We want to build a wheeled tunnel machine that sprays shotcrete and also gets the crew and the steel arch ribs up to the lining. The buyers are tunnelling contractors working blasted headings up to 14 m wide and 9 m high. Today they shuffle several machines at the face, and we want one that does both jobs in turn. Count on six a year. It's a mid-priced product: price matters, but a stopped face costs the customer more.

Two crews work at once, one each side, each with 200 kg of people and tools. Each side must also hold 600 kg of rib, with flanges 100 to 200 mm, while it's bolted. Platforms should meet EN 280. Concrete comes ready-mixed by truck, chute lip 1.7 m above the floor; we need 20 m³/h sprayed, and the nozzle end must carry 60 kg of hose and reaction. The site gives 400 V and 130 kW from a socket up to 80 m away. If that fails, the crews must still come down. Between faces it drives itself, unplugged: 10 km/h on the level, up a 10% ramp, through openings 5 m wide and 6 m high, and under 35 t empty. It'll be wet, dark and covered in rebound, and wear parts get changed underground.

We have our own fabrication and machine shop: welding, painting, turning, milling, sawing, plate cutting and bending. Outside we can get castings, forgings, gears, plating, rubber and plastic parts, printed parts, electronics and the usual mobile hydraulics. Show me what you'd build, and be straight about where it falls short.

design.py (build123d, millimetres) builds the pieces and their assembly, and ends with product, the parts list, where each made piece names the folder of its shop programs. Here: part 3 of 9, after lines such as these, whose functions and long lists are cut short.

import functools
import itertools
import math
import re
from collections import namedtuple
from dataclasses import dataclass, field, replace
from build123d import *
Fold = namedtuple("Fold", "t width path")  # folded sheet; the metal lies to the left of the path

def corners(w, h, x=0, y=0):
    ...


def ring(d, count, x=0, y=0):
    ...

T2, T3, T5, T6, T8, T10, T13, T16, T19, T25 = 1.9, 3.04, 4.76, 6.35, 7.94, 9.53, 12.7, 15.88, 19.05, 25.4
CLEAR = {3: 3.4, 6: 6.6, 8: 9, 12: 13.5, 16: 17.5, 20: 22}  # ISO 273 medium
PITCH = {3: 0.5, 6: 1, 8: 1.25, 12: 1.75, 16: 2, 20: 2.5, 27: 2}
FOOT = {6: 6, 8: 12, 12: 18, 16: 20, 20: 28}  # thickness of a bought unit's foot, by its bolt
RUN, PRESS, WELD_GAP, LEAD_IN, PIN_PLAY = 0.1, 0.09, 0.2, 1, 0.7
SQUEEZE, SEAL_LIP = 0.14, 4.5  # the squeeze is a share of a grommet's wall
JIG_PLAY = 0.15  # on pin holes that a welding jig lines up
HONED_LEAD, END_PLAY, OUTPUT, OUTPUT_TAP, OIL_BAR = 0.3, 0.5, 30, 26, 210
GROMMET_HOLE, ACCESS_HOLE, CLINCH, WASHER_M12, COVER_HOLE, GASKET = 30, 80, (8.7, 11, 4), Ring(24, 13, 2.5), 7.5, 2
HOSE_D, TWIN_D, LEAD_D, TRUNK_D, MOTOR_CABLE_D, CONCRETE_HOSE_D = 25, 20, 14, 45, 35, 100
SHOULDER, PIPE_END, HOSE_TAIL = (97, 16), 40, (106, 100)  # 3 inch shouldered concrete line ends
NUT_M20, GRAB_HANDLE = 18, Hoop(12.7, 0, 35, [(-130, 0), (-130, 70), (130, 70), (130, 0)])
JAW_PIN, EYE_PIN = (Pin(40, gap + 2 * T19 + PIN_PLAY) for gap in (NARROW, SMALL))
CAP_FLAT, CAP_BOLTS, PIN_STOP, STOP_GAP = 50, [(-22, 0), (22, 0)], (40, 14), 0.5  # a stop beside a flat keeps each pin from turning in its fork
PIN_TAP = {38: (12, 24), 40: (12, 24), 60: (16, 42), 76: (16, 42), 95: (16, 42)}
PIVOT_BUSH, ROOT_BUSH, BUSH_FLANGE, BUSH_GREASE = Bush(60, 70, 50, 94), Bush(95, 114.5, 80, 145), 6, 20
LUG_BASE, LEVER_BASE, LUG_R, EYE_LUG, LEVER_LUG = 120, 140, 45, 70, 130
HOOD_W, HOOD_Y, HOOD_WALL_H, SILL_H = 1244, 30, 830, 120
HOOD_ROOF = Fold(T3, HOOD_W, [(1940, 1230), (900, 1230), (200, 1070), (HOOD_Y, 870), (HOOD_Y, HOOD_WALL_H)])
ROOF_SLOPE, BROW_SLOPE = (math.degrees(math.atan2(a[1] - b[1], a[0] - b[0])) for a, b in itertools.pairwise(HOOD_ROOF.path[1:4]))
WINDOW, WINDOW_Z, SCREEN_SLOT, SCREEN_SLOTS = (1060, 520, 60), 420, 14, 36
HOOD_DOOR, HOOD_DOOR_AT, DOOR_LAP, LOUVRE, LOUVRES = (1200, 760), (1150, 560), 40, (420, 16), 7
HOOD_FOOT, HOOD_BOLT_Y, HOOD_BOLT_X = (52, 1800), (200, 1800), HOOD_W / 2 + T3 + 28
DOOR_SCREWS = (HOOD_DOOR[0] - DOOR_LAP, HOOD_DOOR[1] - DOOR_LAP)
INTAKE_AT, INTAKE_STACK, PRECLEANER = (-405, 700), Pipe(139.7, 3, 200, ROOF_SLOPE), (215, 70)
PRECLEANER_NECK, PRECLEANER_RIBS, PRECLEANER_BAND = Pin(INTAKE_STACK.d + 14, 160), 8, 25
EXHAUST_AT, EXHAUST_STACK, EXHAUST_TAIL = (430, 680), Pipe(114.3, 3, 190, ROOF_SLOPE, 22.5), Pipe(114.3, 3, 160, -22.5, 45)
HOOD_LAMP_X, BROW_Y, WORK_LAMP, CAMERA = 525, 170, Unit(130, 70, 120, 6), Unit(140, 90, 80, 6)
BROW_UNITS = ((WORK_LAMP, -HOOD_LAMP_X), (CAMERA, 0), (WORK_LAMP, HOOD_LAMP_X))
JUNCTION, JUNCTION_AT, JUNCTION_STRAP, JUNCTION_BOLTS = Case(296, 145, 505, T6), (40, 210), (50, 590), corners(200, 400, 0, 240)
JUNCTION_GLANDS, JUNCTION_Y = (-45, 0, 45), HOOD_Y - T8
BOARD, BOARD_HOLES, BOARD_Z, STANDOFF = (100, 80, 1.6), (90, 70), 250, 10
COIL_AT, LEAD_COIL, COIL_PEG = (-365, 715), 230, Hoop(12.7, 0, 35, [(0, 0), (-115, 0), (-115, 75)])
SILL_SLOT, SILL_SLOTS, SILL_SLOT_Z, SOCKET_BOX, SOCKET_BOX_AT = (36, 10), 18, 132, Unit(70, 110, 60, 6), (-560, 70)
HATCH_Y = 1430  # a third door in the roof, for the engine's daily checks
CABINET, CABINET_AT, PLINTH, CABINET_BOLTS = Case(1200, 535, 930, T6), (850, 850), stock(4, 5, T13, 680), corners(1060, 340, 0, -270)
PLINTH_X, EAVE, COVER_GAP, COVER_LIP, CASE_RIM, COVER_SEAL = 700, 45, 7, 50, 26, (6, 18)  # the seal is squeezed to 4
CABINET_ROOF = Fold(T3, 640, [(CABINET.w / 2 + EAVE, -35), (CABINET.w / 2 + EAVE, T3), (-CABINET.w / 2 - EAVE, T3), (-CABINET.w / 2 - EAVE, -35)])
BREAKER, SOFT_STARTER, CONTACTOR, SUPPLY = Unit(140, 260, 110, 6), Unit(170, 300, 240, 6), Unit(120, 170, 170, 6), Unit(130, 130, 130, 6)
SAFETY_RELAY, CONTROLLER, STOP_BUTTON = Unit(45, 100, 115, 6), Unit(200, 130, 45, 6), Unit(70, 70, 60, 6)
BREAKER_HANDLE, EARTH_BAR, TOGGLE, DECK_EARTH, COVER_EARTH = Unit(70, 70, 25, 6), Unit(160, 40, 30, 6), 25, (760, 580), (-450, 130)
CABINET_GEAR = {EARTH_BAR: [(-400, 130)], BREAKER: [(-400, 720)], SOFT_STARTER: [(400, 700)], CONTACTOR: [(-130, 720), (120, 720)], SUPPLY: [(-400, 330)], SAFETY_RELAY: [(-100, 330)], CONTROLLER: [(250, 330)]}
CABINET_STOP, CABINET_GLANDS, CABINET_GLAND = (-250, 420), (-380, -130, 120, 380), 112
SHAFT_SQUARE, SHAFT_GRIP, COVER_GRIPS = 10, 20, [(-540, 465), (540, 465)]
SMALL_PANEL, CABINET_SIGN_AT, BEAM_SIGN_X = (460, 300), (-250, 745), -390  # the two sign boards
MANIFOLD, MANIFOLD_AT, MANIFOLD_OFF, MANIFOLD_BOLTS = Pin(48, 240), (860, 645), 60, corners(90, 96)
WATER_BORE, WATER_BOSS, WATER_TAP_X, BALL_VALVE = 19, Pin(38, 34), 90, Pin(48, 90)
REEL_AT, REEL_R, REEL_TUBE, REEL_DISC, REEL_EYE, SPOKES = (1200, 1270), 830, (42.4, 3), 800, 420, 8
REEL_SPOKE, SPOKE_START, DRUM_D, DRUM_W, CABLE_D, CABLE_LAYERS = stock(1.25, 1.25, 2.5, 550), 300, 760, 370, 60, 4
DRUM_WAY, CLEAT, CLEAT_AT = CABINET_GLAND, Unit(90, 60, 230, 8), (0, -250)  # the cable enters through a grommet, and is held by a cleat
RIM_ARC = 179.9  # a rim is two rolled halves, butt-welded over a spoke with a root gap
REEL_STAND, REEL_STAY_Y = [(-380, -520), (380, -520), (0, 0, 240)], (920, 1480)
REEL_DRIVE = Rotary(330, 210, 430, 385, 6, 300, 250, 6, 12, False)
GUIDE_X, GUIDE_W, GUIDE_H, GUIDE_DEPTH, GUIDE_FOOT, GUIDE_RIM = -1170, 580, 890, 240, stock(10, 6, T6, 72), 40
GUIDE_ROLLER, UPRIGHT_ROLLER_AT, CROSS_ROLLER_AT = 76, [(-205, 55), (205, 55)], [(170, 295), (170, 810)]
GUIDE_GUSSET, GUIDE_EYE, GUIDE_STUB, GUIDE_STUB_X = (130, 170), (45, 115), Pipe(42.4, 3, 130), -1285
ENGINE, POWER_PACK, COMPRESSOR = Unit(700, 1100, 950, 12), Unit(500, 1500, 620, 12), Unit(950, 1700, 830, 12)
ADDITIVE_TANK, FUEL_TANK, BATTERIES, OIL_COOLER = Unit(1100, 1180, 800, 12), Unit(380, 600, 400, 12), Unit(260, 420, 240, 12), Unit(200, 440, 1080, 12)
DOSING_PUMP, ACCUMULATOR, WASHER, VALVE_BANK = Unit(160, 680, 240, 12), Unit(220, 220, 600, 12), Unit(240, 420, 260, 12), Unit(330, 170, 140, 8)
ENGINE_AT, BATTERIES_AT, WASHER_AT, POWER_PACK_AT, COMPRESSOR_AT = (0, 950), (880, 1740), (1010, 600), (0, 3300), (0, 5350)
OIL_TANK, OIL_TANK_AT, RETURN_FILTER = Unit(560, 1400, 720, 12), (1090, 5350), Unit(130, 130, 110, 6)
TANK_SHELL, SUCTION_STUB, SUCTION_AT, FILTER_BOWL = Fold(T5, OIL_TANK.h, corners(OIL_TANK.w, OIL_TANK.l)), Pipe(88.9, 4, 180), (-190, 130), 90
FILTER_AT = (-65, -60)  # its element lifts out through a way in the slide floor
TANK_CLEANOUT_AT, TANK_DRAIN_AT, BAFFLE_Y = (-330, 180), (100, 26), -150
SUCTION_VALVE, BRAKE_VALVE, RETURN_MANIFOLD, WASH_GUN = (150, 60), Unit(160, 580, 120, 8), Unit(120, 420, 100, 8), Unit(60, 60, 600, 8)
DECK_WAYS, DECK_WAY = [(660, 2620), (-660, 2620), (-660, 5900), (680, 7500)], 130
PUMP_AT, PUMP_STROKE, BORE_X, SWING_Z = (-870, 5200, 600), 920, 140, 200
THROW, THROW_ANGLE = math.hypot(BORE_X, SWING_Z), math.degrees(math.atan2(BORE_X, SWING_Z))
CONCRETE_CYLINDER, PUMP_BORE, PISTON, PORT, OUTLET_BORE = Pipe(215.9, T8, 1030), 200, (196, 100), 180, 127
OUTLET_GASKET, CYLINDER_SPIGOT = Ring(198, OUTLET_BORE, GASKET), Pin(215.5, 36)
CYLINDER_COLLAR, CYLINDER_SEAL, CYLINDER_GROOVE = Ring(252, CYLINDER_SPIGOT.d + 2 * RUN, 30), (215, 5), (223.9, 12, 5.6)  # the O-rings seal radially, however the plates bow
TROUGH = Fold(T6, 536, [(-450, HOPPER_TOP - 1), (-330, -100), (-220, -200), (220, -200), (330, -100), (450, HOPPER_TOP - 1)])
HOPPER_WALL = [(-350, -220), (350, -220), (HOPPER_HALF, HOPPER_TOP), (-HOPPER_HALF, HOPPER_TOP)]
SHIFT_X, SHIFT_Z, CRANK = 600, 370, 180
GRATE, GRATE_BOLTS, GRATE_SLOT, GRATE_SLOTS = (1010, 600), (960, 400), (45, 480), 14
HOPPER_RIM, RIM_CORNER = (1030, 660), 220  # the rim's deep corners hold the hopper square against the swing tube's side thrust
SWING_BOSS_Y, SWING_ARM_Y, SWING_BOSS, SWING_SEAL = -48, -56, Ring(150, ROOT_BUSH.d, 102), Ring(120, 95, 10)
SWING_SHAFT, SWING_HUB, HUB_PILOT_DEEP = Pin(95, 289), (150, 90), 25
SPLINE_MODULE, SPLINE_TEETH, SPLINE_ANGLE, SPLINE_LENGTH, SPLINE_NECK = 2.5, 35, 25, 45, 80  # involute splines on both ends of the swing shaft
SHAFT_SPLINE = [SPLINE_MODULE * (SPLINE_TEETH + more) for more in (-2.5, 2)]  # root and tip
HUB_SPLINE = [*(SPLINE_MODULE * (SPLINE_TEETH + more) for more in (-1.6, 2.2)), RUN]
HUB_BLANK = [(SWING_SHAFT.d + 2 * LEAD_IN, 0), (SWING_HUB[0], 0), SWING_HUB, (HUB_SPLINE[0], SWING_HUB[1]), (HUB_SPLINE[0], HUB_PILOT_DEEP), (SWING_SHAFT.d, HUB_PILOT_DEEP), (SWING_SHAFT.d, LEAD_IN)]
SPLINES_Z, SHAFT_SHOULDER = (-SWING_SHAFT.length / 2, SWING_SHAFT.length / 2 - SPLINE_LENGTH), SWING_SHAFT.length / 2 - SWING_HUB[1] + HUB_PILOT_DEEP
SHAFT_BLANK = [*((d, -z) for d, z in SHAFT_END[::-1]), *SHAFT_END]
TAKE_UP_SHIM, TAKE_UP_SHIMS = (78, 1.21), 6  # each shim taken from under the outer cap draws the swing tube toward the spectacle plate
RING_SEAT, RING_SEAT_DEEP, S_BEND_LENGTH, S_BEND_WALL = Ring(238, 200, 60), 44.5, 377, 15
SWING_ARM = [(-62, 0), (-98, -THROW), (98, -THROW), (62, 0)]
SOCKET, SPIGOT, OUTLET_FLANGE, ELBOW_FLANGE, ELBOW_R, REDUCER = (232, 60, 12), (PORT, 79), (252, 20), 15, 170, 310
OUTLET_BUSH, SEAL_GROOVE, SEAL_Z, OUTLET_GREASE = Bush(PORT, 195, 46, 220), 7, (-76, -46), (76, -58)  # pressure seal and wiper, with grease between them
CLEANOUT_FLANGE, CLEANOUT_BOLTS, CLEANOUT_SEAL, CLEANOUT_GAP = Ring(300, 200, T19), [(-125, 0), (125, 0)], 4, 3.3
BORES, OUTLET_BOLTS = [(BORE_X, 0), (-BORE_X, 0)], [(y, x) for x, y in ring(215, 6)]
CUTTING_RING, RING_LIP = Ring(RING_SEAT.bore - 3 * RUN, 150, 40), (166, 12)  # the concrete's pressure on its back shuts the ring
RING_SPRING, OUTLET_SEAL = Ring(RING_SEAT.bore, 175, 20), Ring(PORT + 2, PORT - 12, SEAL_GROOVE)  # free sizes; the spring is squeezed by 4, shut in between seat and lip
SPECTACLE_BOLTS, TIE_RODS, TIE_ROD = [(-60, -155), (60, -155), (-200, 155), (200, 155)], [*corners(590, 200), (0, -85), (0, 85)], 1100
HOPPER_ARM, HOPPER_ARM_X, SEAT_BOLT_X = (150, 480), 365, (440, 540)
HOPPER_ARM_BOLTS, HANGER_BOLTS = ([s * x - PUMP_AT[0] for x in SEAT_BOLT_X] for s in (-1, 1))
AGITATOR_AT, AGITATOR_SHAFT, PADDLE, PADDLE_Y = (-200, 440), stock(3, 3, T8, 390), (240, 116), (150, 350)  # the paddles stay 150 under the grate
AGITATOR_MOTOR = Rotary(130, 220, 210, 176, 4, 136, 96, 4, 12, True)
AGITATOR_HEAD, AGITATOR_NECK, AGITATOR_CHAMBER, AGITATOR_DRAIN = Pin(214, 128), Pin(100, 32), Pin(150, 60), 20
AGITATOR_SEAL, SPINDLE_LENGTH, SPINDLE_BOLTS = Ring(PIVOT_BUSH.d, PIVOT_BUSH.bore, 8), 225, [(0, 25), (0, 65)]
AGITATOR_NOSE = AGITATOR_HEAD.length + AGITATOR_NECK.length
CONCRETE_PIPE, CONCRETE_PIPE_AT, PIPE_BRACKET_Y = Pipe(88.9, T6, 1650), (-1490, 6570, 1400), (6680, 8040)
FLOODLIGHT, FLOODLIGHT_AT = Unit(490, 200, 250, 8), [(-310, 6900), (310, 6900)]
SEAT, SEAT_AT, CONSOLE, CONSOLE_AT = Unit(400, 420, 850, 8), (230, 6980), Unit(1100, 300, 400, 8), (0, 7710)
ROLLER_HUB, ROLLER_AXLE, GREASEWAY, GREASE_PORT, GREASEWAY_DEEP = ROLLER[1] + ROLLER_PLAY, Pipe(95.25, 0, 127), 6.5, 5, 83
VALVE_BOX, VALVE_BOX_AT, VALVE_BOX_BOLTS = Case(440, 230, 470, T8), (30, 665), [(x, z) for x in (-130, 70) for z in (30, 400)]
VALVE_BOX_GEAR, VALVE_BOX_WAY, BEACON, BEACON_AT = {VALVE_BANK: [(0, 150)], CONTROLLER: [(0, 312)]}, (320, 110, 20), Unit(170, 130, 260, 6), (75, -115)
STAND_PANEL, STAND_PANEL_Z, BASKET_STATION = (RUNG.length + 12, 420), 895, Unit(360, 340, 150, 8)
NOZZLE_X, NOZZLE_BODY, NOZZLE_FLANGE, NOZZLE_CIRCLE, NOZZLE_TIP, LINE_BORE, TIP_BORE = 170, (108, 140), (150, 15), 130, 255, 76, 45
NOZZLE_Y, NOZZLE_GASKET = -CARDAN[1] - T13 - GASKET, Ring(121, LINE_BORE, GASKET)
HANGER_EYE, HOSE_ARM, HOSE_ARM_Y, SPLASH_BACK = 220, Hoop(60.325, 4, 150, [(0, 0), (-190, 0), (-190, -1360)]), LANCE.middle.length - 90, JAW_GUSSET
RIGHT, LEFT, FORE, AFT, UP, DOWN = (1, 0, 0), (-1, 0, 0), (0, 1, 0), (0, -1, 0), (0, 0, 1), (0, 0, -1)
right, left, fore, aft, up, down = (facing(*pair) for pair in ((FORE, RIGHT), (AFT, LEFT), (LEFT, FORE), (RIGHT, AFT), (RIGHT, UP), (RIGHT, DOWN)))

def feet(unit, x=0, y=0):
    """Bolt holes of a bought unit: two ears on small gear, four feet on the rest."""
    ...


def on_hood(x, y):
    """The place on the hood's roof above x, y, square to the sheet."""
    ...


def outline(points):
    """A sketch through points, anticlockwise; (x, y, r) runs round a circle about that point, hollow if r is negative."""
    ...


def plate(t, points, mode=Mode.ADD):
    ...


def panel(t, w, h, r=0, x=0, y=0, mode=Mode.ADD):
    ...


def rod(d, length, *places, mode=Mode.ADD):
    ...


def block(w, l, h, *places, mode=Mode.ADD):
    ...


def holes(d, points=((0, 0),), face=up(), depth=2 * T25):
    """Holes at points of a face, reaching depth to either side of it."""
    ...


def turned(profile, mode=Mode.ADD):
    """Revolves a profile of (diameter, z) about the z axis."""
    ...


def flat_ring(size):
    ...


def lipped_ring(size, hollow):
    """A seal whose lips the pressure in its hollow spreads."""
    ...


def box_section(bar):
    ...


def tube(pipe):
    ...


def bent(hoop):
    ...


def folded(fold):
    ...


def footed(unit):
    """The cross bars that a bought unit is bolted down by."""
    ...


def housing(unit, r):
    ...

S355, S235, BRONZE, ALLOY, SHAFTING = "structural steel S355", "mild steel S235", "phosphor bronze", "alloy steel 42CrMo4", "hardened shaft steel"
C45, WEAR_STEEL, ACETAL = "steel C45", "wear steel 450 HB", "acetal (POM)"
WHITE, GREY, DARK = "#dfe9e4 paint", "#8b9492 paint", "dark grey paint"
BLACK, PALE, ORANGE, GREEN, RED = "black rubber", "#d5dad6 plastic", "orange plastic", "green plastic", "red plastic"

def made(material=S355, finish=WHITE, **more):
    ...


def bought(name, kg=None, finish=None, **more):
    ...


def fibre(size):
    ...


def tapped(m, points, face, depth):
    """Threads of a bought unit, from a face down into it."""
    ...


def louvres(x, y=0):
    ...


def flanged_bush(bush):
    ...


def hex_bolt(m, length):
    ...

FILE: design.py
# ---- Engine hood
@made(S235)
def make_hood_side():
    with BuildPart() as p:
        plate(T3, [(HOOD_Y, 0), (HOOD_ROOF.path[0][0], 0), *HOOD_ROOF.path[:-1]])
        panel(T3, *(size - 2 * DOOR_LAP for size in HOOD_DOOR), 30, *HOOD_DOOR_AT, Mode.SUBTRACT)
        holes(CLINCH[0], corners(*DOOR_SCREWS, *HOOD_DOOR_AT))
    return p.part


@made(S235)
def make_hood_door():
    with BuildPart() as p:
        panel(T2, *HOOD_DOOR, 20)
        holes(CLEAR[6], corners(*DOOR_SCREWS))
        louvres(HOOD_DOOR[0] / 4)
        louvres(-HOOD_DOOR[0] / 4)
    return p.part


@made(S235)
def make_hood_back():
    with BuildPart() as p:
        panel(T3, HOOD_W, HOOD_WALL_H, y=HOOD_WALL_H / 2)
        panel(T3, *WINDOW, y=WINDOW_Z, mode=Mode.SUBTRACT)
        holes(COIL_PEG.d + WELD_GAP, [(-COIL_AT[0], COIL_AT[1])])
        with BuildSketch(), Locations((0, SILL_SLOT_Z)), GridLocations(WINDOW[0] / SILL_SLOTS, 0, SILL_SLOTS, 1):
            SlotOverall(*SILL_SLOT)
        extrude(amount=T3, mode=Mode.SUBTRACT)
    return p.part


@made(S235)
def make_hood_roof():
    with BuildPart() as p:
        folded(HOOD_ROOF)
        own = right(-HOOD_W / 2).inverse()
        for at, stack in ((INTAKE_AT, INTAKE_STACK), (EXHAUST_AT, EXHAUST_STACK)):
            holes(round(stack.d) - 10, face=own * on_hood(*at))
        for unit, x in BROW_UNITS:
            holes(CLINCH[0], feet(unit), own * on_hood(x, BROW_Y))
        holes(CLINCH[0], corners(*DOOR_SCREWS), hatch := own * on_hood(0, HATCH_Y))
        with BuildSketch(Plane(hatch)):
            RectangleRounded(*(size - 2 * DOOR_LAP for size in HOOD_DOOR), 30)
        extrude(amount=-T3, mode=Mode.SUBTRACT)
    return p.part


@made(S235)
def make_hood_sill():
    with BuildPart() as p:
        panel(T8, HOOD_W, SILL_H, y=SILL_H / 2)
        holes(SOCKET_BOX.bolt, feet(SOCKET_BOX, *SOCKET_BOX_AT))
    return p.part


@made(S235)
def make_grab_handle():
    with BuildPart() as p:
        bent(GRAB_HANDLE)
    return p.part


@made(S235)
def make_small_panel():
    with BuildPart() as p:
        panel(T2, *SMALL_PANEL, 10)
    return p.part


@bought("service socket 24 V in a box, with plug, IP67", 0.4, GREY)
def make_service_socket():
    with BuildPart() as p:
        housing(SOCKET_BOX, 10)
        rod(45, SOCKET_BOX.h + 15)
    return p.part


@made(S235)
def make_hood_foot():
    with BuildPart() as p:
        panel(T6, *HOOD_FOOT, x=HOOD_FOOT[0] / 2, y=sum(HOOD_BOLT_Y) / 2)
        holes(CLEAR[12], [(HOOD_BOLT_X - HOOD_W / 2 - T3, y) for y in HOOD_BOLT_Y])
    return p.part


@made(S235, DARK)
def make_radiator_screen():
    with BuildPart() as p:
        panel(T2, WINDOW[0] + DOOR_LAP, WINDOW[1] + DOOR_LAP, 10)
        with BuildSketch():
            with GridLocations(WINDOW[0] / SCREEN_SLOTS, 0, SCREEN_SLOTS, 1):
                Rectangle(SCREEN_SLOT, WINDOW[1])
        extrude(amount=T2, mode=Mode.SUBTRACT)
    return p.part


@made(S235)
def make_box_strap():
    with BuildPart() as p:
        panel(T8, *JUNCTION_STRAP, 5, y=WINDOW_Z)
        holes(6, [(0, JUNCTION_AT[1] + z) for z in {z for _, z in JUNCTION_BOLTS}])
    return p.part


@made(S235)
def make_intake_stack():
    with BuildPart() as p:
        tube(INTAKE_STACK)
    return p.part


@made(S235)
def make_exhaust_stack():
    with BuildPart() as p:
        tube(EXHAUST_STACK)
    return p.part


@made(S235, GREY)
def make_exhaust_tail():
    with BuildPart() as p:
        tube(EXHAUST_TAIL)
    return p.part


@made(S235)
def make_coil_peg():
    with BuildPart() as p:
        bent(COIL_PEG)
    return p.part


@bought("engine air pre-cleaner with band clip, 140 neck", 2.5)
def make_precleaner():
    with BuildPart() as p:
        (d, h), (neck, deep), bore = PRECLEANER, PRECLEANER_NECK, INTAKE_STACK.d
        turned([(bore, -deep), (neck + 10, -deep), (neck + 10, PRECLEANER_BAND - deep), (neck, PRECLEANER_BAND - deep), (neck, h / 2), (d, h / 2), (d, 3 * h / 4), (d / 2, h), (0, h),
                (0, h / 2), (bore - 10, h / 2), (bore - 10, 0), (bore, 0)])
        for turn in (Rot(0, 0, 360 * k / PRECLEANER_RIBS) for k in range(PRECLEANER_RIBS)):
            block(10, 8, deep + h / 2, turn * up(neck / 2 + 3, 0, -deep))
            block(36, h / 3, d, turn * Rot(0, 0, 180 / PRECLEANER_RIBS) * right(z=h / 4), mode=Mode.SUBTRACT)  # inlets under the rain cap
    return p.part


def looking_aft(unit):
    """Foot and tilted head of a lamp or camera; gives the place of its glass."""
    head = Pos(0, 0, unit.h / 2 + 20) * Rot(90 - BROW_SLOPE, 0, 0)
    footed(unit)
    block(unit.w / 2, 20, unit.h / 2)
    block(unit.w, unit.h, unit.l, head * Pos(0, 0, -unit.l / 2))
    block(unit.w - 20, unit.h - 20, 12, head * down(z=unit.l / 2), mode=Mode.SUBTRACT)
    return head * Pos(0, 0, unit.l / 2 - 12)


@bought("LED work lamp 24 V 20 W, IP67", 0.9)
def make_work_lamp():
    with BuildPart() as p:
        looking_aft(WORK_LAMP)
    return p.part


@bought("reversing camera 24 V 3 W, IP67", 0.6, DARK)
def make_rear_camera():
    with BuildPart() as p:
        rod(45, 10, looking_aft(CAMERA))
    return p.part


# ---- Enclosures: the back is y = 0, and the cover faces -y
COVER_NUTS = feet(STOP_BUTTON, *CABINET_STOP) + feet(BREAKER_HANDLE, *CABINET_GEAR[BREAKER][0])


def case_body(case):
    return Fold(case.wall, case.h, [(case.w / 2, -case.depth), (case.w / 2, 0), (-case.w / 2, 0), (-case.w / 2, -case.depth)])


def case_cover(case):
    x, y = case.w / 2 + T3, -case.depth - COVER_GAP
    return Fold(T3, case.h - 2, [(-x, y + COVER_LIP), (-x, y), (x, y), (x, y + COVER_LIP)])


def cover_screws(case):
    return [(COVER_LIP / 2 - case.depth, z) for z in (COVER_LIP, case.h - COVER_LIP)]


def case_shell(case, gear):
    folded(case_body(case))
    holes(6, cover_screws(case), right(), case.w)
    for unit, places in gear.items():
        holes(unit.bolt, [hole for at in places for hole in feet(unit, *at)], aft())


def case_lid(case):
    folded(case_cover(case))
    holes(COVER_HOLE, [(y, z - 1) for y, z in cover_screws(case)], right(), case.w)


def case_floor(case, d, glands):
    panel(case.wall, case.w, case.depth, y=-case.depth / 2)
    holes(d, [(x, -case.depth / 2) for x in glands])


@made(S235)
def make_cabinet_body():
    with BuildPart() as p:
        case_shell(CABINET, CABINET_GEAR)
    return p.part


@made(S235)
def make_cabinet_floor():
    with BuildPart() as p:
        case_floor(CABINET, CABINET_GLAND, CABINET_GLANDS)
        holes(CLEAR[12], CABINET_BOLTS)
    return p.part


@made(S235)
def make_cabinet_roof():
    with BuildPart() as p:
        folded(CABINET_ROOF)
    return p.part


@made(S235)
def make_cabinet_cover():
    with BuildPart() as p:
        case_lid(CABINET)
        holes(CLINCH[0], COVER_NUTS, front := aft(0, -CABINET.depth, -1))
        holes(HOSE_D, [CABINET_STOP, *CABINET_GEAR[BREAKER]], front)
    return p.part


def case_frame(case, t, wide):
    """Lines the mouth of an enclosure, along the middle of its rim."""
    w, h = case.w - 2 * case.wall - CASE_RIM, case.h - CASE_RIM
    panel(t, w + wide, h + wide, y=case.h / 2)
    panel(t, w - wide, h - wide, 10, y=case.h / 2, mode=Mode.SUBTRACT)


@made(S235)
def make_cabinet_rim():
    with BuildPart() as p:
        case_frame(CABINET, T3, CASE_RIM)
    return p.part


@made("foam", "black rubber")
def make_cabinet_seal():
    with BuildPart() as p:
        case_frame(CABINET, *COVER_SEAL)
    return p.part


@made(S235)
def make_junction_box_rim():
    with BuildPart() as p:
        case_frame(JUNCTION, T3, CASE_RIM)
    return p.part


@made("foam", "black rubber")
def make_junction_box_seal():
    with BuildPart() as p:
        case_frame(JUNCTION, *COVER_SEAL)
    return p.part


@made(S235)
def make_junction_box_body():
    with BuildPart() as p:
        case_shell(JUNCTION, {})
        holes(CLEAR[6], JUNCTION_BOLTS, aft())
        holes(3, corners(*BOARD_HOLES, 0, BOARD_Z), aft())
    return p.part


@made(S235)
def make_junction_box_floor():
    with BuildPart() as p:
        case_floor(JUNCTION, GROMMET_HOLE, JUNCTION_GLANDS)
    return p.part


@made(S235)
def make_junction_box_roof():
    with BuildPart() as p:
        panel(JUNCTION.wall, JUNCTION.w + 30, JUNCTION.depth + 35, 5, y=-(JUNCTION.depth + 35) / 2)
    return p.part

@made(S235)
def make_junction_box_cover():
    with BuildPart() as p:
        case_lid(JUNCTION)
    return p.part


@made(S235)
def make_valve_box_body():
    with BuildPart() as p:
        case_shell(VALVE_BOX, VALVE_BOX_GEAR)
        holes(CLEAR[12], VALVE_BOX_BOLTS, aft())
    return p.part


@made(S235)
def make_valve_box_floor():
    with BuildPart() as p:
        panel(VALVE_BOX.wall, VALVE_BOX.w, VALVE_BOX.depth, y=-VALVE_BOX.depth / 2)
        panel(VALVE_BOX.wall, *VALVE_BOX_WAY, -VALVE_BOX_AT[0], -100, Mode.SUBTRACT)
    return p.part


@made(S235)
def make_valve_box_roof():
    with BuildPart() as p:
        case_floor(VALVE_BOX, HOSE_D, BEACON_AT[:1])
        holes(BEACON.bolt, feet(BEACON, *BEACON_AT))
    return p.part


@made(S235)
def make_valve_box_cover():
    with BuildPart() as p:
        case_lid(VALVE_BOX)
    return p.part


@made("FR4", "green plastic")
def make_relay_board():
    with BuildPart() as p:
        panel(BOARD[2], *BOARD[:2])
        holes(3.2, corners(*BOARD_HOLES))
    return p.part


# ---- Electrical gear
def rubber_ring(hole, bore, length):
    """Drawn free: its seat is squeezed in the hole."""
    seat = bore + (hole - bore) / (1 - SQUEEZE)
    turned([(bore, -length), (hole - 1, -length), (seat, 1 - length), (seat, 0), (hole + 8, 0), (hole + 8, 3), (bore, 3)])


@bought("push-in grommet for a 30 mm hole", 0.005, "black rubber", material="rubber EPDM")
def make_grommet():
    with BuildPart() as p:
        rubber_ring(GROMMET_HOLE, 22, 8)
    return p.part


@bought("multi-cable entry grommet with sealing and strain-relief insert, IP65", 0.15, "black rubber", material="rubber EPDM")
def make_cable_entry():
    with BuildPart() as p:
        rubber_ring(CABINET_GLAND, 100, 10)
    return p.part


@bought("rubber edge grommet for a 220 mm hole", 0.1, "black rubber", material="rubber EPDM")
def make_hanger_grommet():
    with BuildPart() as p:
        rubber_ring(HANGER_EYE, 204, 13)
    return p.part


@bought("copper earth bar with four M10 studs", 0.5, "copper")
def make_earth_bar():
    with BuildPart() as p:
        housing(EARTH_BAR, 2)
    return p.part


@bought("weld-on earth stud M10 with nut and cable lug", 0.08, "zinc steel", material="steel")
def make_earth_stud():
    with BuildPart() as p:
        turned([(0, 0), (25, 0), (25, 15), (10, 15), (10, 30), (0, 30)])
    return p.part


@bought("lockable door-coupling rotary handle with shaft, IP65", 0.7, "red plastic")
def make_breaker_handle():
    with BuildPart() as p:
        housing(BREAKER_HANDLE, 6)
        block(18, 100, 25, up(z=BREAKER_HANDLE.h))
        block(SHAFT_SQUARE, SHAFT_SQUARE, CABINET.depth + COVER_GAP - CABINET.wall - BREAKER.h - TOGGLE + SHAFT_GRIP, down())
    return p.part


@bought("moulded-case circuit breaker 400 V 250 A with rotary operator, earth-leakage and phase relay", 4, "black plastic")
def make_main_breaker():
    with BuildPart() as p:
        housing(BREAKER, 4)
        rod(30, BREAKER.h + TOGGLE)  # rotary operator
        block(SHAFT_SQUARE + END_PLAY, SHAFT_SQUARE + END_PLAY, SHAFT_GRIP + 3, down(z=BREAKER.h + TOGGLE), mode=Mode.SUBTRACT)
        turned([(0, BREAKER.h + TOGGLE - 12), (24, BREAKER.h + TOGGLE), (0, BREAKER.h + TOGGLE)], Mode.SUBTRACT)
    return p.part


@bought("soft starter 400 V 75 kW", 8, "grey plastic")
def make_soft_starter():
    with BuildPart() as p:
        housing(SOFT_STARTER, 8)
    return p.part


@bought("contactor 400 V 150 A, 24 V coil, with overload relay", 3.5, "grey plastic")
def make_contactor():
    with BuildPart() as p:
        housing(CONTACTOR, 4)
    return p.part


@bought("power supply 400 V to 24 V 40 A, fused", 2, "aluminium")
def make_power_supply():
    with BuildPart() as p:
        housing(SUPPLY, 4)
    return p.part


@bought("two-channel safety relay 24 V", 0.3, "yellow plastic")
def make_safety_relay():
    with BuildPart() as p:
        housing(SAFETY_RELAY, 2)
    return p.part


@bought("mobile controller 24 V, CAN, 32 valve outputs, IP67", 1.2, "aluminium")
def make_controller():
    with BuildPart() as p:
        housing(CONTROLLER, 10)
        block(90, 30, CONTROLLER.h + 20)  # keyed socket
    return p.part


def mushroom(place):
    rod(22, 15, place)
    rod(44, 14, place * Pos(0, 0, 15))


@bought("emergency stop button in a box, two contacts, IP66", 0.3, "red plastic")
def make_emergency_stop_button():
    with BuildPart() as p:
        housing(STOP_BUTTON, 6)
        mushroom(up(z=STOP_BUTTON.h))
    return p.part


@bought("caged rotating beacon 24 V 10 W, IP65", 1.8)
def make_beacon():
    with BuildPart() as p:
        footed(BEACON)
        panel(FOOT[6], BEACON.w, BEACON.l, 8)
        turned([(0, 0), (115, 0), (115, 90), (100, 90), (95, 200), (60, 225), (0, 225)])
        rod(10, BEACON.h - 6, *[up(x, y) for x, y in corners(BEACON.w - 16, BEACON.l - 16)])
        block(BEACON.w, BEACON.l, 10, down(z=BEACON.h))
    return p.part


@bought("LED floodlight 24 V 150 W on a yoke, IP66", 9)
def make_floodlight():
    with BuildPart() as p:
        footed(FLOODLIGHT)
        block(FLOODLIGHT.w, FLOODLIGHT.l, FLOODLIGHT.h)
        block(FLOODLIGHT.w - 50, FLOODLIGHT.h - 60, 25, aft(0, FLOODLIGHT.l / 2, FLOODLIGHT.h / 2), mode=Mode.SUBTRACT)  # glass
        block(280, 70, 60, fore(0, -FLOODLIGHT.l / 2, 65), mode=Mode.SUBTRACT)
        block(16, 70, 25, *[fore(40 * k, -FLOODLIGHT.l / 2, 170) for k in range(-4, 5)], mode=Mode.SUBTRACT)  # cooling ribs
    return p.part


def levers(places, length):
    rod(12, length, *places)
    rod(32, 45, *[place * Pos(0, 0, length) for place in places])


@bought("driver's console 24 V with levers, steering wheel, travel pedal, brake pedal valve, display and emergency stop button", 70)
def make_control_console():
    with BuildPart() as p:
        housing(CONSOLE, 25)
        levers([up(x, 0, CONSOLE.h - 5) * Rot(12, 0, 0) for x in range(-515, -175, 65)], 210)
        rod(40, 400, wheel := up(SEAT_AT[0], -40, CONSOLE.h - 20) * Rot(30, 0, 0))
        block(320, 24, 10, wheel * Rot(0, 0, 20) * Pos(0, 0, 381))
        with Locations(wheel * Pos(0, 0, 385)):
            Torus(160, 15)
        mushroom(up(-80, 0, CONSOLE.h))
        block(80, 150, 12, *[up(SEAT_AT[0] + x, -CONSOLE.l / 2 - 35, 90) * Rot(50, 0, 0) for x in (-70, 70)])  # brake and travel pedals
    return p.part


@bought("suspension seat with belt", 32, "black plastic")
def make_driver_seat():
    with BuildPart() as p:
        footed(SEAT)
        block(SEAT.w, SEAT.l, 260)
        extrude(Pos(0, 0, 260) * outline([(*c, 50) for c in corners(SEAT.w - 60, SEAT.l - 60)]), 110)
        extrude(aft(0, 70 - SEAT.l / 2, 590) * Rot(-8, 0, 0) * outline([(*c, 70) for c in corners(SEAT.w - 110, 380)]), 90)
    return p.part


@bought("basket control station 24 V with six proportional levers, tilt sensor and emergency stop button", 32, DARK)
def make_basket_station():
    with BuildPart() as p:
        housing(BASKET_STATION, 10)
        block(BASKET_STATION.w - 60, 330, 110, up(0, -BASKET_STATION.l / 2 - 165))
        rod(34, 420, *[aft(x, -BASKET_STATION.l / 2, 20) for x in range(-125, 126, 50)])
        levers([up(x, -260, 100) for x in range(-125, 126, 50)], 110)
        mushroom(up(z=BASKET_STATION.h))
    return p.part


# ---- Cable reel and guide
@made()
def make_reel_stand():
    with BuildPart() as p:
        plate(T25, REEL_STAND)
        holes(REEL_DRIVE.m, ring(REEL_DRIVE.circle, REEL_DRIVE.bolts))
    return p.part


@made()
def make_reel_hub_disc():
    with BuildPart() as p:
        rod(REEL_DISC, T10)
        holes(CLEAR[REEL_DRIVE.m], ring(REEL_DRIVE.out_circle, REEL_DRIVE.out_bolts))
        holes(DECK_WAY)
        holes(CLEAT.bolt, feet(CLEAT, *CLEAT_AT))
    return p.part


@made()
def make_reel_outer_disc():
    with BuildPart() as p:
        rod(REEL_DISC, T10)
        holes(REEL_EYE)
    return p.part


@made(S235)
def make_reel_drum():
    with BuildPart() as p:
        rod(DRUM_D, DRUM_W)
        holes(DRUM_D - 2 * T5, depth=DRUM_W)
        holes(DRUM_WAY, face=aft(0, -DRUM_D / 2, DRUM_W / 2))
    return p.part


@bought("pedestal cleat for 60 mm cable", 2, "aluminium")
def make_cable_cleat():
    with BuildPart() as p:
        housing(CLEAT, 6)
        holes(CABLE_D, [(0, DRUM_W / 2)], aft())
    return p.part


@made(S235)
def make_reel_spoke():
    with BuildPart() as p:
        box_section(REEL_SPOKE)
    return p.part


@made(S235)
def make_reel_rim():
    with BuildPart() as p:
        with BuildSketch(Plane.XZ), Locations((REEL_R, 0)):
            Circle(REEL_TUBE[0] / 2)
            Circle(REEL_TUBE[0] / 2 - REEL_TUBE[1], mode=Mode.SUBTRACT)
        revolve(axis=Axis.Z, revolution_arc=RIM_ARC)
    return p.part


@bought("trailing cable 400 V, 3 x 95 + 3 x 16 mm2, 100 m", 520, PALE, material="rubber")
def make_trailing_cable():
    with BuildPart() as p:
        top, turns = DRUM_D + 2 * CABLE_D * CABLE_LAYERS, DRUM_W // CABLE_D
        turned([(DRUM_D, turns * CABLE_D), (DRUM_D, 0), *((top - dip, (k + at) * CABLE_D) for k in range(turns) for dip, at in ((40, 0), (0, 0.3), (0, 0.7))), (top - 40, turns * CABLE_D)])
    return p.part


@made()
def make_guide_foot():
    with BuildPart() as p:
        box_section(GUIDE_FOOT)
    return p.part


@made()
def make_guide_plate():
    with BuildPart() as p:
        panel(T10, GUIDE_W + 2 * T10, GUIDE_DEPTH, y=GUIDE_DEPTH / 2)
        holes(CLEAR[12], UPRIGHT_ROLLER_AT)
    return p.part


@made()
def make_guide_side():
    with BuildPart() as p:
        panel(T10, GUIDE_DEPTH, GUIDE_H, 0, GUIDE_DEPTH / 2, GUIDE_H / 2)
        holes(CLEAR[12], CROSS_ROLLER_AT)
    return p.part


@made()
def make_guide_sill():
    with BuildPart() as p:
        x, (wide, high), (eye, z) = GUIDE_W / 2 + T10, GUIDE_GUSSET, GUIDE_EYE
        corner = [(x, 0), (x, high), (x - wide, high), (x - wide - GUIDE_RIM, 2 * GUIDE_RIM)]
        plate(T6, [*corner, *((-a, b) for a, b in corner[::-1])])
        holes(eye, [(a, z) for a, _ in UPRIGHT_ROLLER_AT])
    return p.part


@made(S235)
def make_guide_stub():
    with BuildPart() as p:
        tube(GUIDE_STUB)
    return p.part


def guide_roller(length):
    turned([(0, 0), (30, 0), (30, 20), (GUIDE_ROLLER, 20), (GUIDE_ROLLER, length - 20), (30, length - 20), (30, length), (0, length)])
    rod(12, 25, up(), down(z=length), mode=Mode.SUBTRACT)


def roller_threads(length):
    return tapped(12, [(0, 0)], down(), 25) + tapped(12, [(0, 0)], up(z=length), 25)


@bought(f"conveyor roller 76 x {GUIDE_H} on sealed bearings, tapped spindle", 7, threads=roller_threads(GUIDE_H))
def make_upright_roller():
    with BuildPart() as p:
        guide_roller(GUIDE_H)
    return p.part


@bought(f"conveyor roller 76 x {GUIDE_W} on sealed bearings, tapped spindle", 5, threads=roller_threads(GUIDE_W))
def make_cross_roller():
    with BuildPart() as p:
        guide_roller(GUIDE_W)
    return p.part


# ---- Units on the decks
@bought("diesel engine 75 kW with radiator, silencer, 55 A alternator, 78 cm3 travel pump and 22 cm3 service pump, on rubber mounts", 620, DARK)
def make_diesel_engine():
    with BuildPart() as p:
        footed(ENGINE)
        block(360, ENGINE.l, 200)
        block(460, 760, 480, up(0, 60, 200))
        block(260, 700, 130, up(0, 60, 680))  # rocker cover
        block(1000, 130, ENGINE.h - 120, up(0, -ENGINE.l / 2 - 130, 100))  # radiator
        rod(520, 310, fore(0, -ENGINE.l / 2 - 70, 480))  # fan cowl
        rod(420, 140, fore(0, 430, 330))
        rod(230, 330, fore(0, 570, 330))  # travel pump
        block(110, 130, 190, up(0, 800, 330))  # service pump
        for (x, y), pipe in ((INTAKE_AT, 300), (EXHAUST_AT, 470)):  # air filter and silencer
            rod(220, 560, fore(x, y - ENGINE_AT[1] - 80, 760))
            rod(90, pipe, up(x, y - ENGINE_AT[1], 760))
            block(abs(x), 200, 70, up(x / 2, 0, 700))
    return p.part


@bought("two lead batteries 12 V 115 Ah in a tray, with main fuse and switch", 62, "black plastic")
def make_battery_pair():
    with BuildPart() as p:
        housing(BATTERIES, 10)
        rod(18, BATTERIES.h + 20, *[up(x, y) for x, y in corners(BATTERIES.w / 2, BATTERIES.l - 80)])
    return p.part


@bought("hydraulic power pack: motor 400 V 55 kW, frame 250, bell housing and four pumps", 720, "blue paint")
def make_power_pack():
    with BuildPart() as p:
        footed(POWER_PACK)
        block(POWER_PACK.w, POWER_PACK.l, 80)
        rod(490, 820, fore(0, -POWER_PACK.l / 2, 300))
        block(240, 240, POWER_PACK.h, up(0, -350))  # terminal box
        rod(400, 200, fore(0, 70, 300))
        block(260, 300, 360, up(0, 420, 80))
        rod(160, 180, fore(0, 570, 300))
    return p.part


@bought("screw compressor 400 V 75 kW, 12 m3/min at 7 bar, side discharge", 1650)
def make_screw_compressor():
    with BuildPart() as p:
        housing(COMPRESSOR, 30)
        rod(600, 25, right(-COMPRESSOR.w / 2, -400, 440), mode=Mode.SUBTRACT)  # the fan blows out of the open left flank
        block(700, 560, 8, right(-COMPRESSOR.w / 2, 400, 440), *[left(COMPRESSOR.w / 2, y, 440) for y in (-400, 400)], mode=Mode.SUBTRACT)  # door and air inlets
    return p.part


@bought("polyethylene accelerator tank 1000 L in a cage, empty", 110, "white plastic", material="HDPE")
def make_accelerator_tank():
    with BuildPart() as p:
        housing(ADDITIVE_TANK, 90)
        rod(260, ADDITIVE_TANK.h + 40)
        rod(80, 50, fore(0, ADDITIVE_TANK.l / 2, 650))  # filling coupling
    return p.part


@bought("stainless fuel tank 85 L with filler and gauge", 28, "stainless steel")
def make_fuel_tank():
    with BuildPart() as p:
        housing(FUEL_TANK, 40)
        rod(80, FUEL_TANK.h + 50)
    return p.part


@bought("oil cooler with fan 24 V 200 W", 55)
def make_oil_cooler():
    with BuildPart() as p:
        housing(OIL_COOLER, 10)
        rod(340, 20, left(OIL_COOLER.w / 2, 0, 280), left(OIL_COOLER.w / 2, 0, 800), mode=Mode.SUBTRACT)
    return p.part


@bought("progressive-cavity dosing pump 0.5 to 16 L/min, 12 bar, with hydraulic motor", 48, "stainless steel")
def make_dosing_pump():
    with BuildPart() as p:
        footed(DOSING_PUMP)
        block(DOSING_PUMP.w, DOSING_PUMP.l, 40)
        block(140, 260, DOSING_PUMP.h, up(0, 230))
        rod(90, DOSING_PUMP.l - 60, fore(0, -DOSING_PUMP.l / 2, 150))
        block(60, 40, 150, up(0, -300))
    return p.part


@bought("bladder accumulator 10 L 330 bar on a stand, with dump valve", 42, DARK)
def make_accumulator():
    with BuildPart() as p:
        footed(ACCUMULATOR)
        block(ACCUMULATOR.w, ACCUMULATOR.l, 90)
        turned([(0, 90), (90, 90), (ACCUMULATOR.w - 10, 170), (ACCUMULATOR.w - 10, ACCUMULATOR.h - 70), (90, ACCUMULATOR.h), (0, ACCUMULATOR.h)])
    return p.part


@bought("pressure washer pump 180 bar with hydraulic motor", 30, DARK)
def make_pressure_washer_pump():
    with BuildPart() as p:
        footed(WASHER)
        block(WASHER.w, WASHER.l, 40)
        block(200, 200, WASHER.h, up(0, -90))
        rod(130, 200, fore(0, 0, 150))
    return p.part


@bought("proportional valve bank, eight sections, 24 V CAN, with relief and pilot shut-off valve", 34, DARK)
def make_valve_bank():
    with BuildPart() as p:
        footed(VALVE_BANK)
        block(VALVE_BANK.w, VALVE_BANK.l, VALVE_BANK.h - 50)
        block(32, 110, VALVE_BANK.h, *[up(40 * k - 140) for k in range(8)])
    return p.part


@bought("brake and supply changeover valve block, 210 bar, 120 L/min: accumulator, priority charging valve, 24 V brake release valve, two inlets with non-return valves, four outlets", 34, DARK)
def make_brake_valve():
    with BuildPart() as p:
        housing(BRAKE_VALVE, 8)
        rod(110, BRAKE_VALVE.h + 150, up(0, -130))
    return p.part


@bought("return manifold with eight ports", 9, "aluminium")
def make_return_manifold():
    with BuildPart() as p:
        housing(RETURN_MANIFOLD, 8)
    return p.part


@bought("pressure washer gun with lance, in its holster", 3, "black plastic")
def make_wash_gun():
    with BuildPart() as p:
        footed(WASH_GUN)
        panel(200, WASH_GUN.w, WASH_GUN.l, 10)
        rod(16, WASH_GUN.h)
        block(30, 160, 50, down(0, -60, WASH_GUN.h))
    return p.part


WATER_PORTS = [left(-MANIFOLD.length / 2, 0, MANIFOLD_OFF), fore(0, WATER_BOSS.length, MANIFOLD_OFF), *(aft(s * WATER_TAP_X, -WATER_BOSS.length, MANIFOLD_OFF) for s in (1, -1))]


@bought("stainless water manifold on two feet, with four ball cocks G3/4 and 19 mm hose tails", 4.4)
def make_water_manifold():
    with BuildPart() as p:
        rod(*MANIFOLD, header := right(-MANIFOLD.length / 2, 0, MANIFOLD_OFF))
        for x, y in MANIFOLD_BOLTS[2:]:
            panel(FOOT[8], 26, 2 * y + 26, 12, x)
            rod(22, MANIFOLD_OFF, up(x))
        rod(*WATER_BOSS, *[port * down() for port in WATER_PORTS[1:]])
        extrude(header * Pos(0, 0, MANIFOLD.length) * outline(ring(40, 6)), 16)  # end plug
        (d, length), middle = BALL_VALVE, 30
        for port, z in itertools.product(WATER_PORTS, (0, 2 * middle - 15)):
            extrude(port * up(z=z) * outline(ring(40, 6)), 15)
        with Locations(*[port * up(z=middle) for port in WATER_PORTS]):
            Sphere(d / 2)
        rod(WATER_BORE + 2, length, *WATER_PORTS)
        rod(14, 36, *[port * fore(z=middle) for port in WATER_PORTS])
        block(18, 5, 85, *[port * up(0, 38, middle - 10) for port in WATER_PORTS])  # levers, open
        rod(WATER_BORE - 4, length + WATER_BOSS.length, *[port * down(z=length) for port in WATER_PORTS], mode=Mode.SUBTRACT)
        rod(WATER_BORE, MANIFOLD.length - 20, header * up(z=10), mode=Mode.SUBTRACT)
        holes(CLEAR[8], MANIFOLD_BOLTS)
    return p.part


@made(S235)
def make_oil_tank_floor():
    with BuildPart() as p:
        panel(T6, OIL_TANK.w + 8 * OIL_TANK.bolt, OIL_TANK.l + 20, 10)
        holes(CLEAR[OIL_TANK.bolt], feet(OIL_TANK))
    return p.part


@made(S235)
def make_oil_tank_shell():
    with BuildPart() as p:
        folded(TANK_SHELL)
        holes(SUCTION_STUB.d + WELD_GAP, [SUCTION_AT], aft(0, -OIL_TANK.l / 2))
        holes(CLEANOUT_FLANGE.bore, [TANK_CLEANOUT_AT], right(OIL_TANK.w / 2))
        holes(CLEAR[20], [TANK_DRAIN_AT], right(OIL_TANK.w / 2))
    return p.part


@made(S235)
def make_oil_tank_back():
    with BuildPart() as p:
        panel(T5, OIL_TANK.l, OIL_TANK.h, y=OIL_TANK.h / 2)
    return p.part


@bought("three-piece ball cock DN80 with weld end, hose tail and branch", 7, DARK, material="steel")
def make_suction_cock():
    with BuildPart() as p:
        (d, wide), middle = SUCTION_VALVE, SUCTION_STUB.length - SUCTION_VALVE[1]
        rod(SUCTION_STUB.d, SUCTION_STUB.length)
        rod(d, wide, up(z=middle - wide / 2))
        block(24, 24, d / 2 + 30, fore(0, 0, middle))
        block(200, 24, 8, fore(80, d / 2 + 30, middle))  # lever
        holes(SUCTION_STUB.d - 2 * SUCTION_STUB.wall, depth=SUCTION_STUB.length)
    return p.part


@made(S235)
def make_oil_tank_lid():
    with BuildPart() as p:
        panel(T6, OIL_TANK.w + 2 * T5, OIL_TANK.l + 2 * T5, 5)
        holes(FILTER_BOWL + 2, [FILTER_AT])
        holes(RETURN_FILTER.bolt, feet(RETURN_FILTER, *FILTER_AT))
    return p.part


@bought("tank-top return filter 10 um with breather, level and clogging switches", 5, "aluminium")
def make_return_filter():
    with BuildPart() as p:
        footed(RETURN_FILTER)
        rod(RETURN_FILTER.w, RETURN_FILTER.h)
        rod(FILTER_BOWL, 300, down())
    return p.part


# ---- Concrete pump
@made(threads=tapped(20, TIE_RODS, up(z=T25), T25))
def make_hopper_back():
    with BuildPart() as p:
        plate(T25, [*HOPPER_WALL[:2], (SHIFT_X + 160, SHIFT_Z - 105), (SHIFT_X + 160, SHIFT_Z + 105), *HOPPER_WALL[2:]])
        holes(PORT, BORES)
        holes(SWING_BOSS.d + WELD_GAP, [(0, SWING_Z)])
        holes(CLEAR[12], SPECTACLE_BOLTS)
        holes(20, TIE_RODS)
    return p.part


@made()
def make_hopper_front():
    with BuildPart() as p:
        plate(T25, HOPPER_WALL)
        holes(SPIGOT[0], [(0, SWING_Z)])
        holes(16, [(x, SWING_Z + z) for x, z in OUTLET_BOLTS])
        holes(AGITATOR_NECK.d + WELD_GAP, [AGITATOR_AT])
    return p.part


@made(S235)
def make_hopper_trough():
    with BuildPart() as p:
        folded(TROUGH)
        holes(CLEANOUT_FLANGE.bore, face=aft(0, TROUGH.path[2][1], TROUGH.width / 2))
    return p.part


@made()
def make_cleanout_flange():
    with BuildPart() as p:
        flat_ring(CLEANOUT_FLANGE)
        holes(12, CLEANOUT_BOLTS)
    return p.part


@made("rubber NBR", BLACK)
def make_cleanout_seal():
    with BuildPart() as p:
        flat_ring(CLEANOUT_FLANGE._replace(t=CLEANOUT_SEAL))
        holes(CLEAR[12], CLEANOUT_BOLTS)
    return p.part


@made(S355, GREY)
def make_cleanout_door():
    with BuildPart() as p:
        pivot, catch = CLEANOUT_BOLTS
        rod(CLEANOUT_FLANGE.d, T10)
        holes(CLEAR[12], [pivot])
        with BuildSketch():  # with both bolts eased, the door swings aside
            with BuildLine(mode=Mode.PRIVATE):
                swing = CenterArc(pivot, catch[0] - pivot[0], 0, 40)
            SlotArc(swing, CLEAR[12])
        extrude(amount=T10, mode=Mode.SUBTRACT)
    return p.part


@bought("hexagon drain plug M20 with bonded seal", 0.09, "zinc steel", threads=[{"male": True, "d": 20, "pitch": PITCH[20], "from": [0, 0, 0], "to": [0, 0, -18]}])
def make_drain_plug():
    with BuildPart() as p:
        hex_bolt(20, 18)
    return p.part


@made()
def make_hopper_rim():
    with BuildPart() as p:
        panel(T16, *HOPPER_RIM, 20, y=(GRATE[1] - HOPPER_RIM[1]) / 2)
        panel(T16, 2 * TROUGH.path[-1][0] - 20, TROUGH.width, RIM_CORNER, mode=Mode.SUBTRACT)
        holes(12, corners(*GRATE_BOLTS))
    return p.part


@made(S355, GREY)
def make_hopper_grate():
    with BuildPart() as p:
        panel(T13, *GRATE, 20)
        holes(CLEAR[12], corners(*GRATE_BOLTS))
        with BuildSketch():
            with GridLocations(GRATE_SLOT[0] + 17, 0, GRATE_SLOTS, 1):
                SlotOverall(*GRATE_SLOT[::-1], rotation=90)
        extrude(amount=T13, mode=Mode.SUBTRACT)
    return p.part


@made()
def make_hopper_arm():
    with BuildPart() as p:
        panel(T25, *HOPPER_ARM, y=HOPPER_ARM[1] / 2)
        holes(CLEAR[12], [(0, y) for y in HOPPER_ARM_BOLTS])
    return p.part


@made()
def make_cylinder_collar():
    with BuildPart() as p:
        d, bore, thick = CYLINDER_COLLAR
        turned([(d, 0), (d, thick), (bore + 2 * LEAD_IN, thick), (bore, thick - 2 * LEAD_IN), *grooved(bore, *CYLINDER_GROOVE)[::-1], (bore, 0)])
    return p.part


@bought(f"ORING {CYLINDER_SEAL[0]}x{CYLINDER_SEAL[1]}")
def make_cylinder_seal():
    with BuildPart() as p:
        bore, cord = CYLINDER_SEAL
        Torus((bore + cord) / 2, cord / 2)
    return p.part


@bought("S-valve spectacle plate with 150 mm ports, faced with brazed and ground tungsten carbide", 19, "steel", threads=tapped(12, SPECTACLE_BOLTS, up(z=T19), T19))
def make_spectacle_plate():
    with BuildPart() as p:
        low_left, low_right, top_left, top_right = ((*at, 32) for at in SPECTACLE_BOLTS)
        plate(T19, [(-BORE_X, 0, 130), low_left, low_right, (BORE_X, 0, 130), top_right, (0, SWING_Z, -SWING_BOSS.d / 2 - 10), top_left])
        holes(CUTTING_RING.bore, BORES)
        holes(12, SPECTACLE_BOLTS)
    return p.part


@made(S355, GREY)
def make_swing_arm():
    with BuildPart() as p:
        plate(T25, SWING_ARM)
        holes(SWING_HUB[0] + WELD_GAP)
        holes(RING_SEAT.d + WELD_GAP, [(0, -THROW)])
    return p.part


def spline_flanks(root, tip, play=0, count=3, module=SPLINE_MODULE, teeth=SPLINE_TEETH, pressure_angle=SPLINE_ANGLE):
    """Points on the flanks of involute splines or teeth, from one diameter to another, in their order round the shaft."""
    pitch, slope = module * teeth, math.radians(pressure_angle)
    flank = []
    for d in (root + (tip - root) * k / (count - 1) for k in range(count)):
        angle = math.acos(min(1, pitch * math.cos(slope) / d))
        flank.append((d / 2, (math.pi * module / 2 + play) / pitch + math.tan(slope) - slope - math.tan(angle) + angle))
    return [[Vector(r, 0).rotate(Axis.Z, 360 * k / teeth - s * math.degrees(half)) for r, half in flank[::s]] for k in range(teeth) for s in (1, -1)]


def spline_section(root, tip, play=0, **gear):
    flanks = spline_flanks(root, tip, play, **gear)
    with BuildSketch(mode=Mode.PRIVATE) as section:
        with BuildLine():
            for flank, onward in zip(flanks, flanks[1:] + flanks[:1]):
                ThreePointArc(*flank)
                Line(flank[-1], onward[0])
        make_face()
    return section.sketch


@made(C45, GREY)
def make_swing_hub():
    with BuildPart() as p:
        turned(HUB_BLANK)
        extrude(spline_section(*HUB_SPLINE), SWING_HUB[1], dir=UP, mode=Mode.SUBTRACT)
    return p.part


@made(S355, GREY)
def make_ring_seat():
    with BuildPart() as p:
        d, bore, length = RING_SEAT
        turned([(bore + 2 * LEAD_IN, 0), (d, 0), (d, length), (CUTTING_RING.bore, length), (CUTTING_RING.bore, RING_SEAT_DEEP), (bore, RING_SEAT_DEEP), (bore, LEAD_IN)])
    return p.part


def s_bend(wall):
    """Sections through two equal arcs, whose bore tapers from the cutting ring's to the outlet's."""
    turn, sections = 2 * math.atan2(THROW, S_BEND_LENGTH), []
    radius = S_BEND_LENGTH / 2 / math.sin(turn)
    for share in (k / 12 for k in range(13)):
        angle = 2 * turn * min(share, 1 - share)
        y, z = radius * (1 - math.cos(angle)), radius * math.sin(angle)
        place = Pos(0, y, z) if share <= 0.5 else Pos(0, THROW - y, S_BEND_LENGTH - z)
        with BuildSketch(Plane(place * Rot(-math.degrees(angle), 0, 0)), mode=Mode.PRIVATE) as section:
            Circle((CUTTING_RING.bore + share * (OUTLET_BORE - CUTTING_RING.bore)) / 2 + wall)
        sections.append(section.sketch.face())
    return sections


@made(ALLOY, GREY)
def make_swing_tube():
    with BuildPart() as p:
        loft(s_bend(S_BEND_WALL))
        loft(s_bend(0), mode=Mode.SUBTRACT)
    return p.part


@made(S355, GREY)
def make_swing_socket():
    with BuildPart() as p:
        (d, length, floor), seat = SOCKET, OUTLET_BUSH.d
        turned([(OUTLET_BORE, 0), (d, 0), (d, length), (seat + 2 * LEAD_IN, length), (seat, length - LEAD_IN), (seat, floor), (OUTLET_BORE, floor)])
    return p.part


@made(BRONZE, "bronze")
def make_outlet_bush():
    with BuildPart() as p:
        flanged_bush(OUTLET_BUSH)
    return p.part


@bought("S-valve cutting ring 200 x 150, faced with brazed and ground tungsten carbide", 5, "steel")
def make_cutting_ring():
    with BuildPart() as p:
        (d, bore, thick), (lip, long) = CUTTING_RING, RING_LIP
        turned([(bore, 0), (d, 0), (d, thick - HONED_LEAD), (d - 2 * HONED_LEAD, thick), (lip, thick), (lip, thick + long), (bore, thick + long)])
    return p.part


@made("rubber NR", "black rubber")
def make_ring_spring():
    with BuildPart() as p:
        flat_ring(RING_SPRING)
    return p.part


@bought(f"polyurethane swivel seal {PORT} x {OUTLET_SEAL.bore} x {OUTLET_SEAL.t}, 100 bar", 0.02, ORANGE, material="TPU")
def make_outlet_seal():
    with BuildPart() as p:
        d, bore, _ = OUTLET_SEAL
        lipped_ring(OUTLET_SEAL, [(bore + 1, -1), (d - 1, -1), ((d + bore) / 2, SEAL_LIP)])
    return p.part


def shaft_seal(size):
    """Drawn free, with its lip toward +z."""
    d, shaft, wide = size
    turned([(shaft + 1, 0), (d + 2 * PRESS, 0), (d + 2 * PRESS, wide), (d - 3, wide), (d - 4, 2), (shaft + 4, 2), (shaft + 3, wide - 1), (shaft - 0.6, wide - 2)])


def lip_seal(size):
    return bought(f"polyurethane shaft seal {size.bore} x {size.d} x {size.t}", 0.02, ORANGE, material="TPU")


def grease_passage(nipple, depth, d=GREASE_PORT):
    holes(8, face=nipple, depth=14)
    holes(d, face=nipple, depth=depth)


SWING_NIPPLE, AGITATOR_NIPPLE = fore(0, SWING_BOSS.d / 2, SWING_BOSS.t - BUSH_GREASE), fore(0, AGITATOR_HEAD.d / 2, AGITATOR_CHAMBER.length + PIVOT_BUSH.length + GREASE_PORT)


@made()
def make_swing_boss():
    with BuildPart() as p:
        (d, bore, length), seat, deep = SWING_BOSS, SWING_SEAL.d, 2 * SWING_SEAL.t + LEAD_IN
        turned([(seat + 2 * LEAD_IN, 0), (d, 0), (d, length), (bore + 2 * LEAD_IN, length), (bore, length - LEAD_IN), (bore, deep), (seat, deep), (seat, LEAD_IN)])
        grease_passage(SWING_NIPPLE, d / 2)
    return p.part


@lip_seal(SWING_SEAL)
def make_shaft_seal():
    with BuildPart() as p:
        shaft_seal(SWING_SEAL)
    return p.part


@fibre(OUTLET_GASKET)
def make_outlet_gasket():
    with BuildPart() as p:
        flat_ring(OUTLET_GASKET)
    return p.part


@fibre(NOZZLE_GASKET)
def make_nozzle_gasket():
    with BuildPart() as p:
        flat_ring(NOZZLE_GASKET)
    return p.part

@made(ALLOY, "chrome")
def make_swing_shaft():
    with BuildPart() as p:
        turned(SHAFT_BLANK)
        with BuildSketch(*[Plane.XY.offset(z) for z in SPLINES_Z]):
            Circle(SWING_SHAFT.d / 2)
            add(spline_section(SHAFT_SPLINE[0], SHAFT_SPLINE[1] + RUN), mode=Mode.SUBTRACT)
        extrude(amount=SPLINE_LENGTH, mode=Mode.SUBTRACT)
        rod(*PIN_TAP[SWING_SHAFT.d], *[face * Pos(*at) for face in (up(z=SPLINES_Z[0]), down(z=-SPLINES_Z[0])) for at in CAP_BOLTS], mode=Mode.SUBTRACT)
    return p.part


@made(S235, "zinc steel")
def make_take_up_shim():
    with BuildPart() as p:
        rod(*TAKE_UP_SHIM)
        holes(CLEAR[16], CAP_BOLTS)
    return p.part


@made()
def make_swing_crank():
    with BuildPart() as p:
        plate(T19, [(0, 0, SWING_HUB[0] / 2 + 22), (0, CRANK, LUG_R)])
        holes(SWING_HUB[0] + WELD_GAP)
        holes(JAW_PIN.d + JIG_PLAY, [(0, CRANK)])
    return p.part


def grooved(d, floor, z, wide):
    """The profile of a groove in a diameter d, from z upward."""
    return [(d, z), (floor, z), (floor, z + wide), (d, z + wide)]


OUTLET_NIPPLE = fore(0, OUTLET_FLANGE[0] / 2, OUTLET_FLANGE[1] / 2)


@made(WEAR_STEEL, "steel")
def make_pump_outlet():
    with BuildPart() as p:
        (d, thick), spigot, (r, z) = OUTLET_FLANGE, SPIGOT[0] - 2 * RUN, OUTLET_GREASE
        turned([(OUTLET_BORE, -SPIGOT[1]), (spigot - 2 * LEAD_IN, -SPIGOT[1]), (spigot, LEAD_IN - SPIGOT[1]), *(point for at in SEAL_Z for point in grooved(spigot, OUTLET_SEAL.bore, at, SEAL_GROOVE)),
                (spigot, 0), (d, 0), (d, thick), (OUTLET_BORE, thick)])
        holes(CLEAR[16], OUTLET_BOLTS)
        grease_passage(OUTLET_NIPPLE, d / 2 - r)
        holes(GREASEWAY, face=up(0, r, thick), depth=thick - z + GREASE_PORT)  # the gasket shuts its mouth
        holes(GREASE_PORT, face=fore(0, spigot / 2, z), depth=spigot / 2 - r)
    return p.part


@bought("flanged concrete elbow with reducer, 127 to 76 mm, and a 3 inch shouldered end", 24, GREY)
def make_outlet_elbow():
    with BuildPart() as p:
        rod(OUTLET_FLANGE[0], ELBOW_FLANGE)
        holes(CLEAR[16], OUTLET_BOLTS)
        holes(OUTLET_BORE)
        with BuildSketch(Plane.XY.offset(ELBOW_FLANGE)):
            Circle(OUTLET_BORE / 2 + T6)
            Circle(OUTLET_BORE / 2, mode=Mode.SUBTRACT)
        revolve(axis=Axis((0, ELBOW_R, ELBOW_FLANGE), LEFT), revolution_arc=90)
        with Locations(fore(0, ELBOW_R + REDUCER / 2, ELBOW_FLANGE + ELBOW_R)):
            Cone(OUTLET_BORE / 2 + T10, LINE_BORE / 2 + T13, REDUCER)
            Cone(OUTLET_BORE / 2 - 1, LINE_BORE / 2, REDUCER, mode=Mode.SUBTRACT)
        end = aft(0, ELBOW_R + REDUCER + PIPE_END, ELBOW_FLANGE + ELBOW_R)
        rod(CONCRETE_PIPE.d, PIPE_END, end)
        rod(*SHOULDER, end)
        rod(LINE_BORE, PIPE_END, end, mode=Mode.SUBTRACT)
    return p.part


@made()
def make_agitator_housing():
    with BuildPart() as p:
        (head, long), (chamber, deep), bore = AGITATOR_HEAD, AGITATOR_CHAMBER, PIVOT_BUSH.d
        turned([(chamber + 2 * LEAD_IN, 0), (head, 0), (head, long), (AGITATOR_NECK.d, long), (AGITATOR_NECK.d, AGITATOR_NOSE), (bore + 2 * LEAD_IN, AGITATOR_NOSE),
                (bore, AGITATOR_NOSE - LEAD_IN), (bore, deep + LEAD_IN), (bore + 2 * LEAD_IN, deep), (chamber, deep), (chamber, LEAD_IN)])
        holes(AGITATOR_MOTOR.m, ring(AGITATOR_MOTOR.circle, AGITATOR_MOTOR.bolts), depth=deep / 2)
        holes(AGITATOR_DRAIN, face=aft(0, -head / 2, deep - AGITATOR_DRAIN))
        grease_passage(AGITATOR_NIPPLE, head / 2, GREASEWAY)
    return p.part


@lip_seal(AGITATOR_SEAL)
def make_agitator_seal():
    with BuildPart() as p:
        shaft_seal(AGITATOR_SEAL)
    return p.part
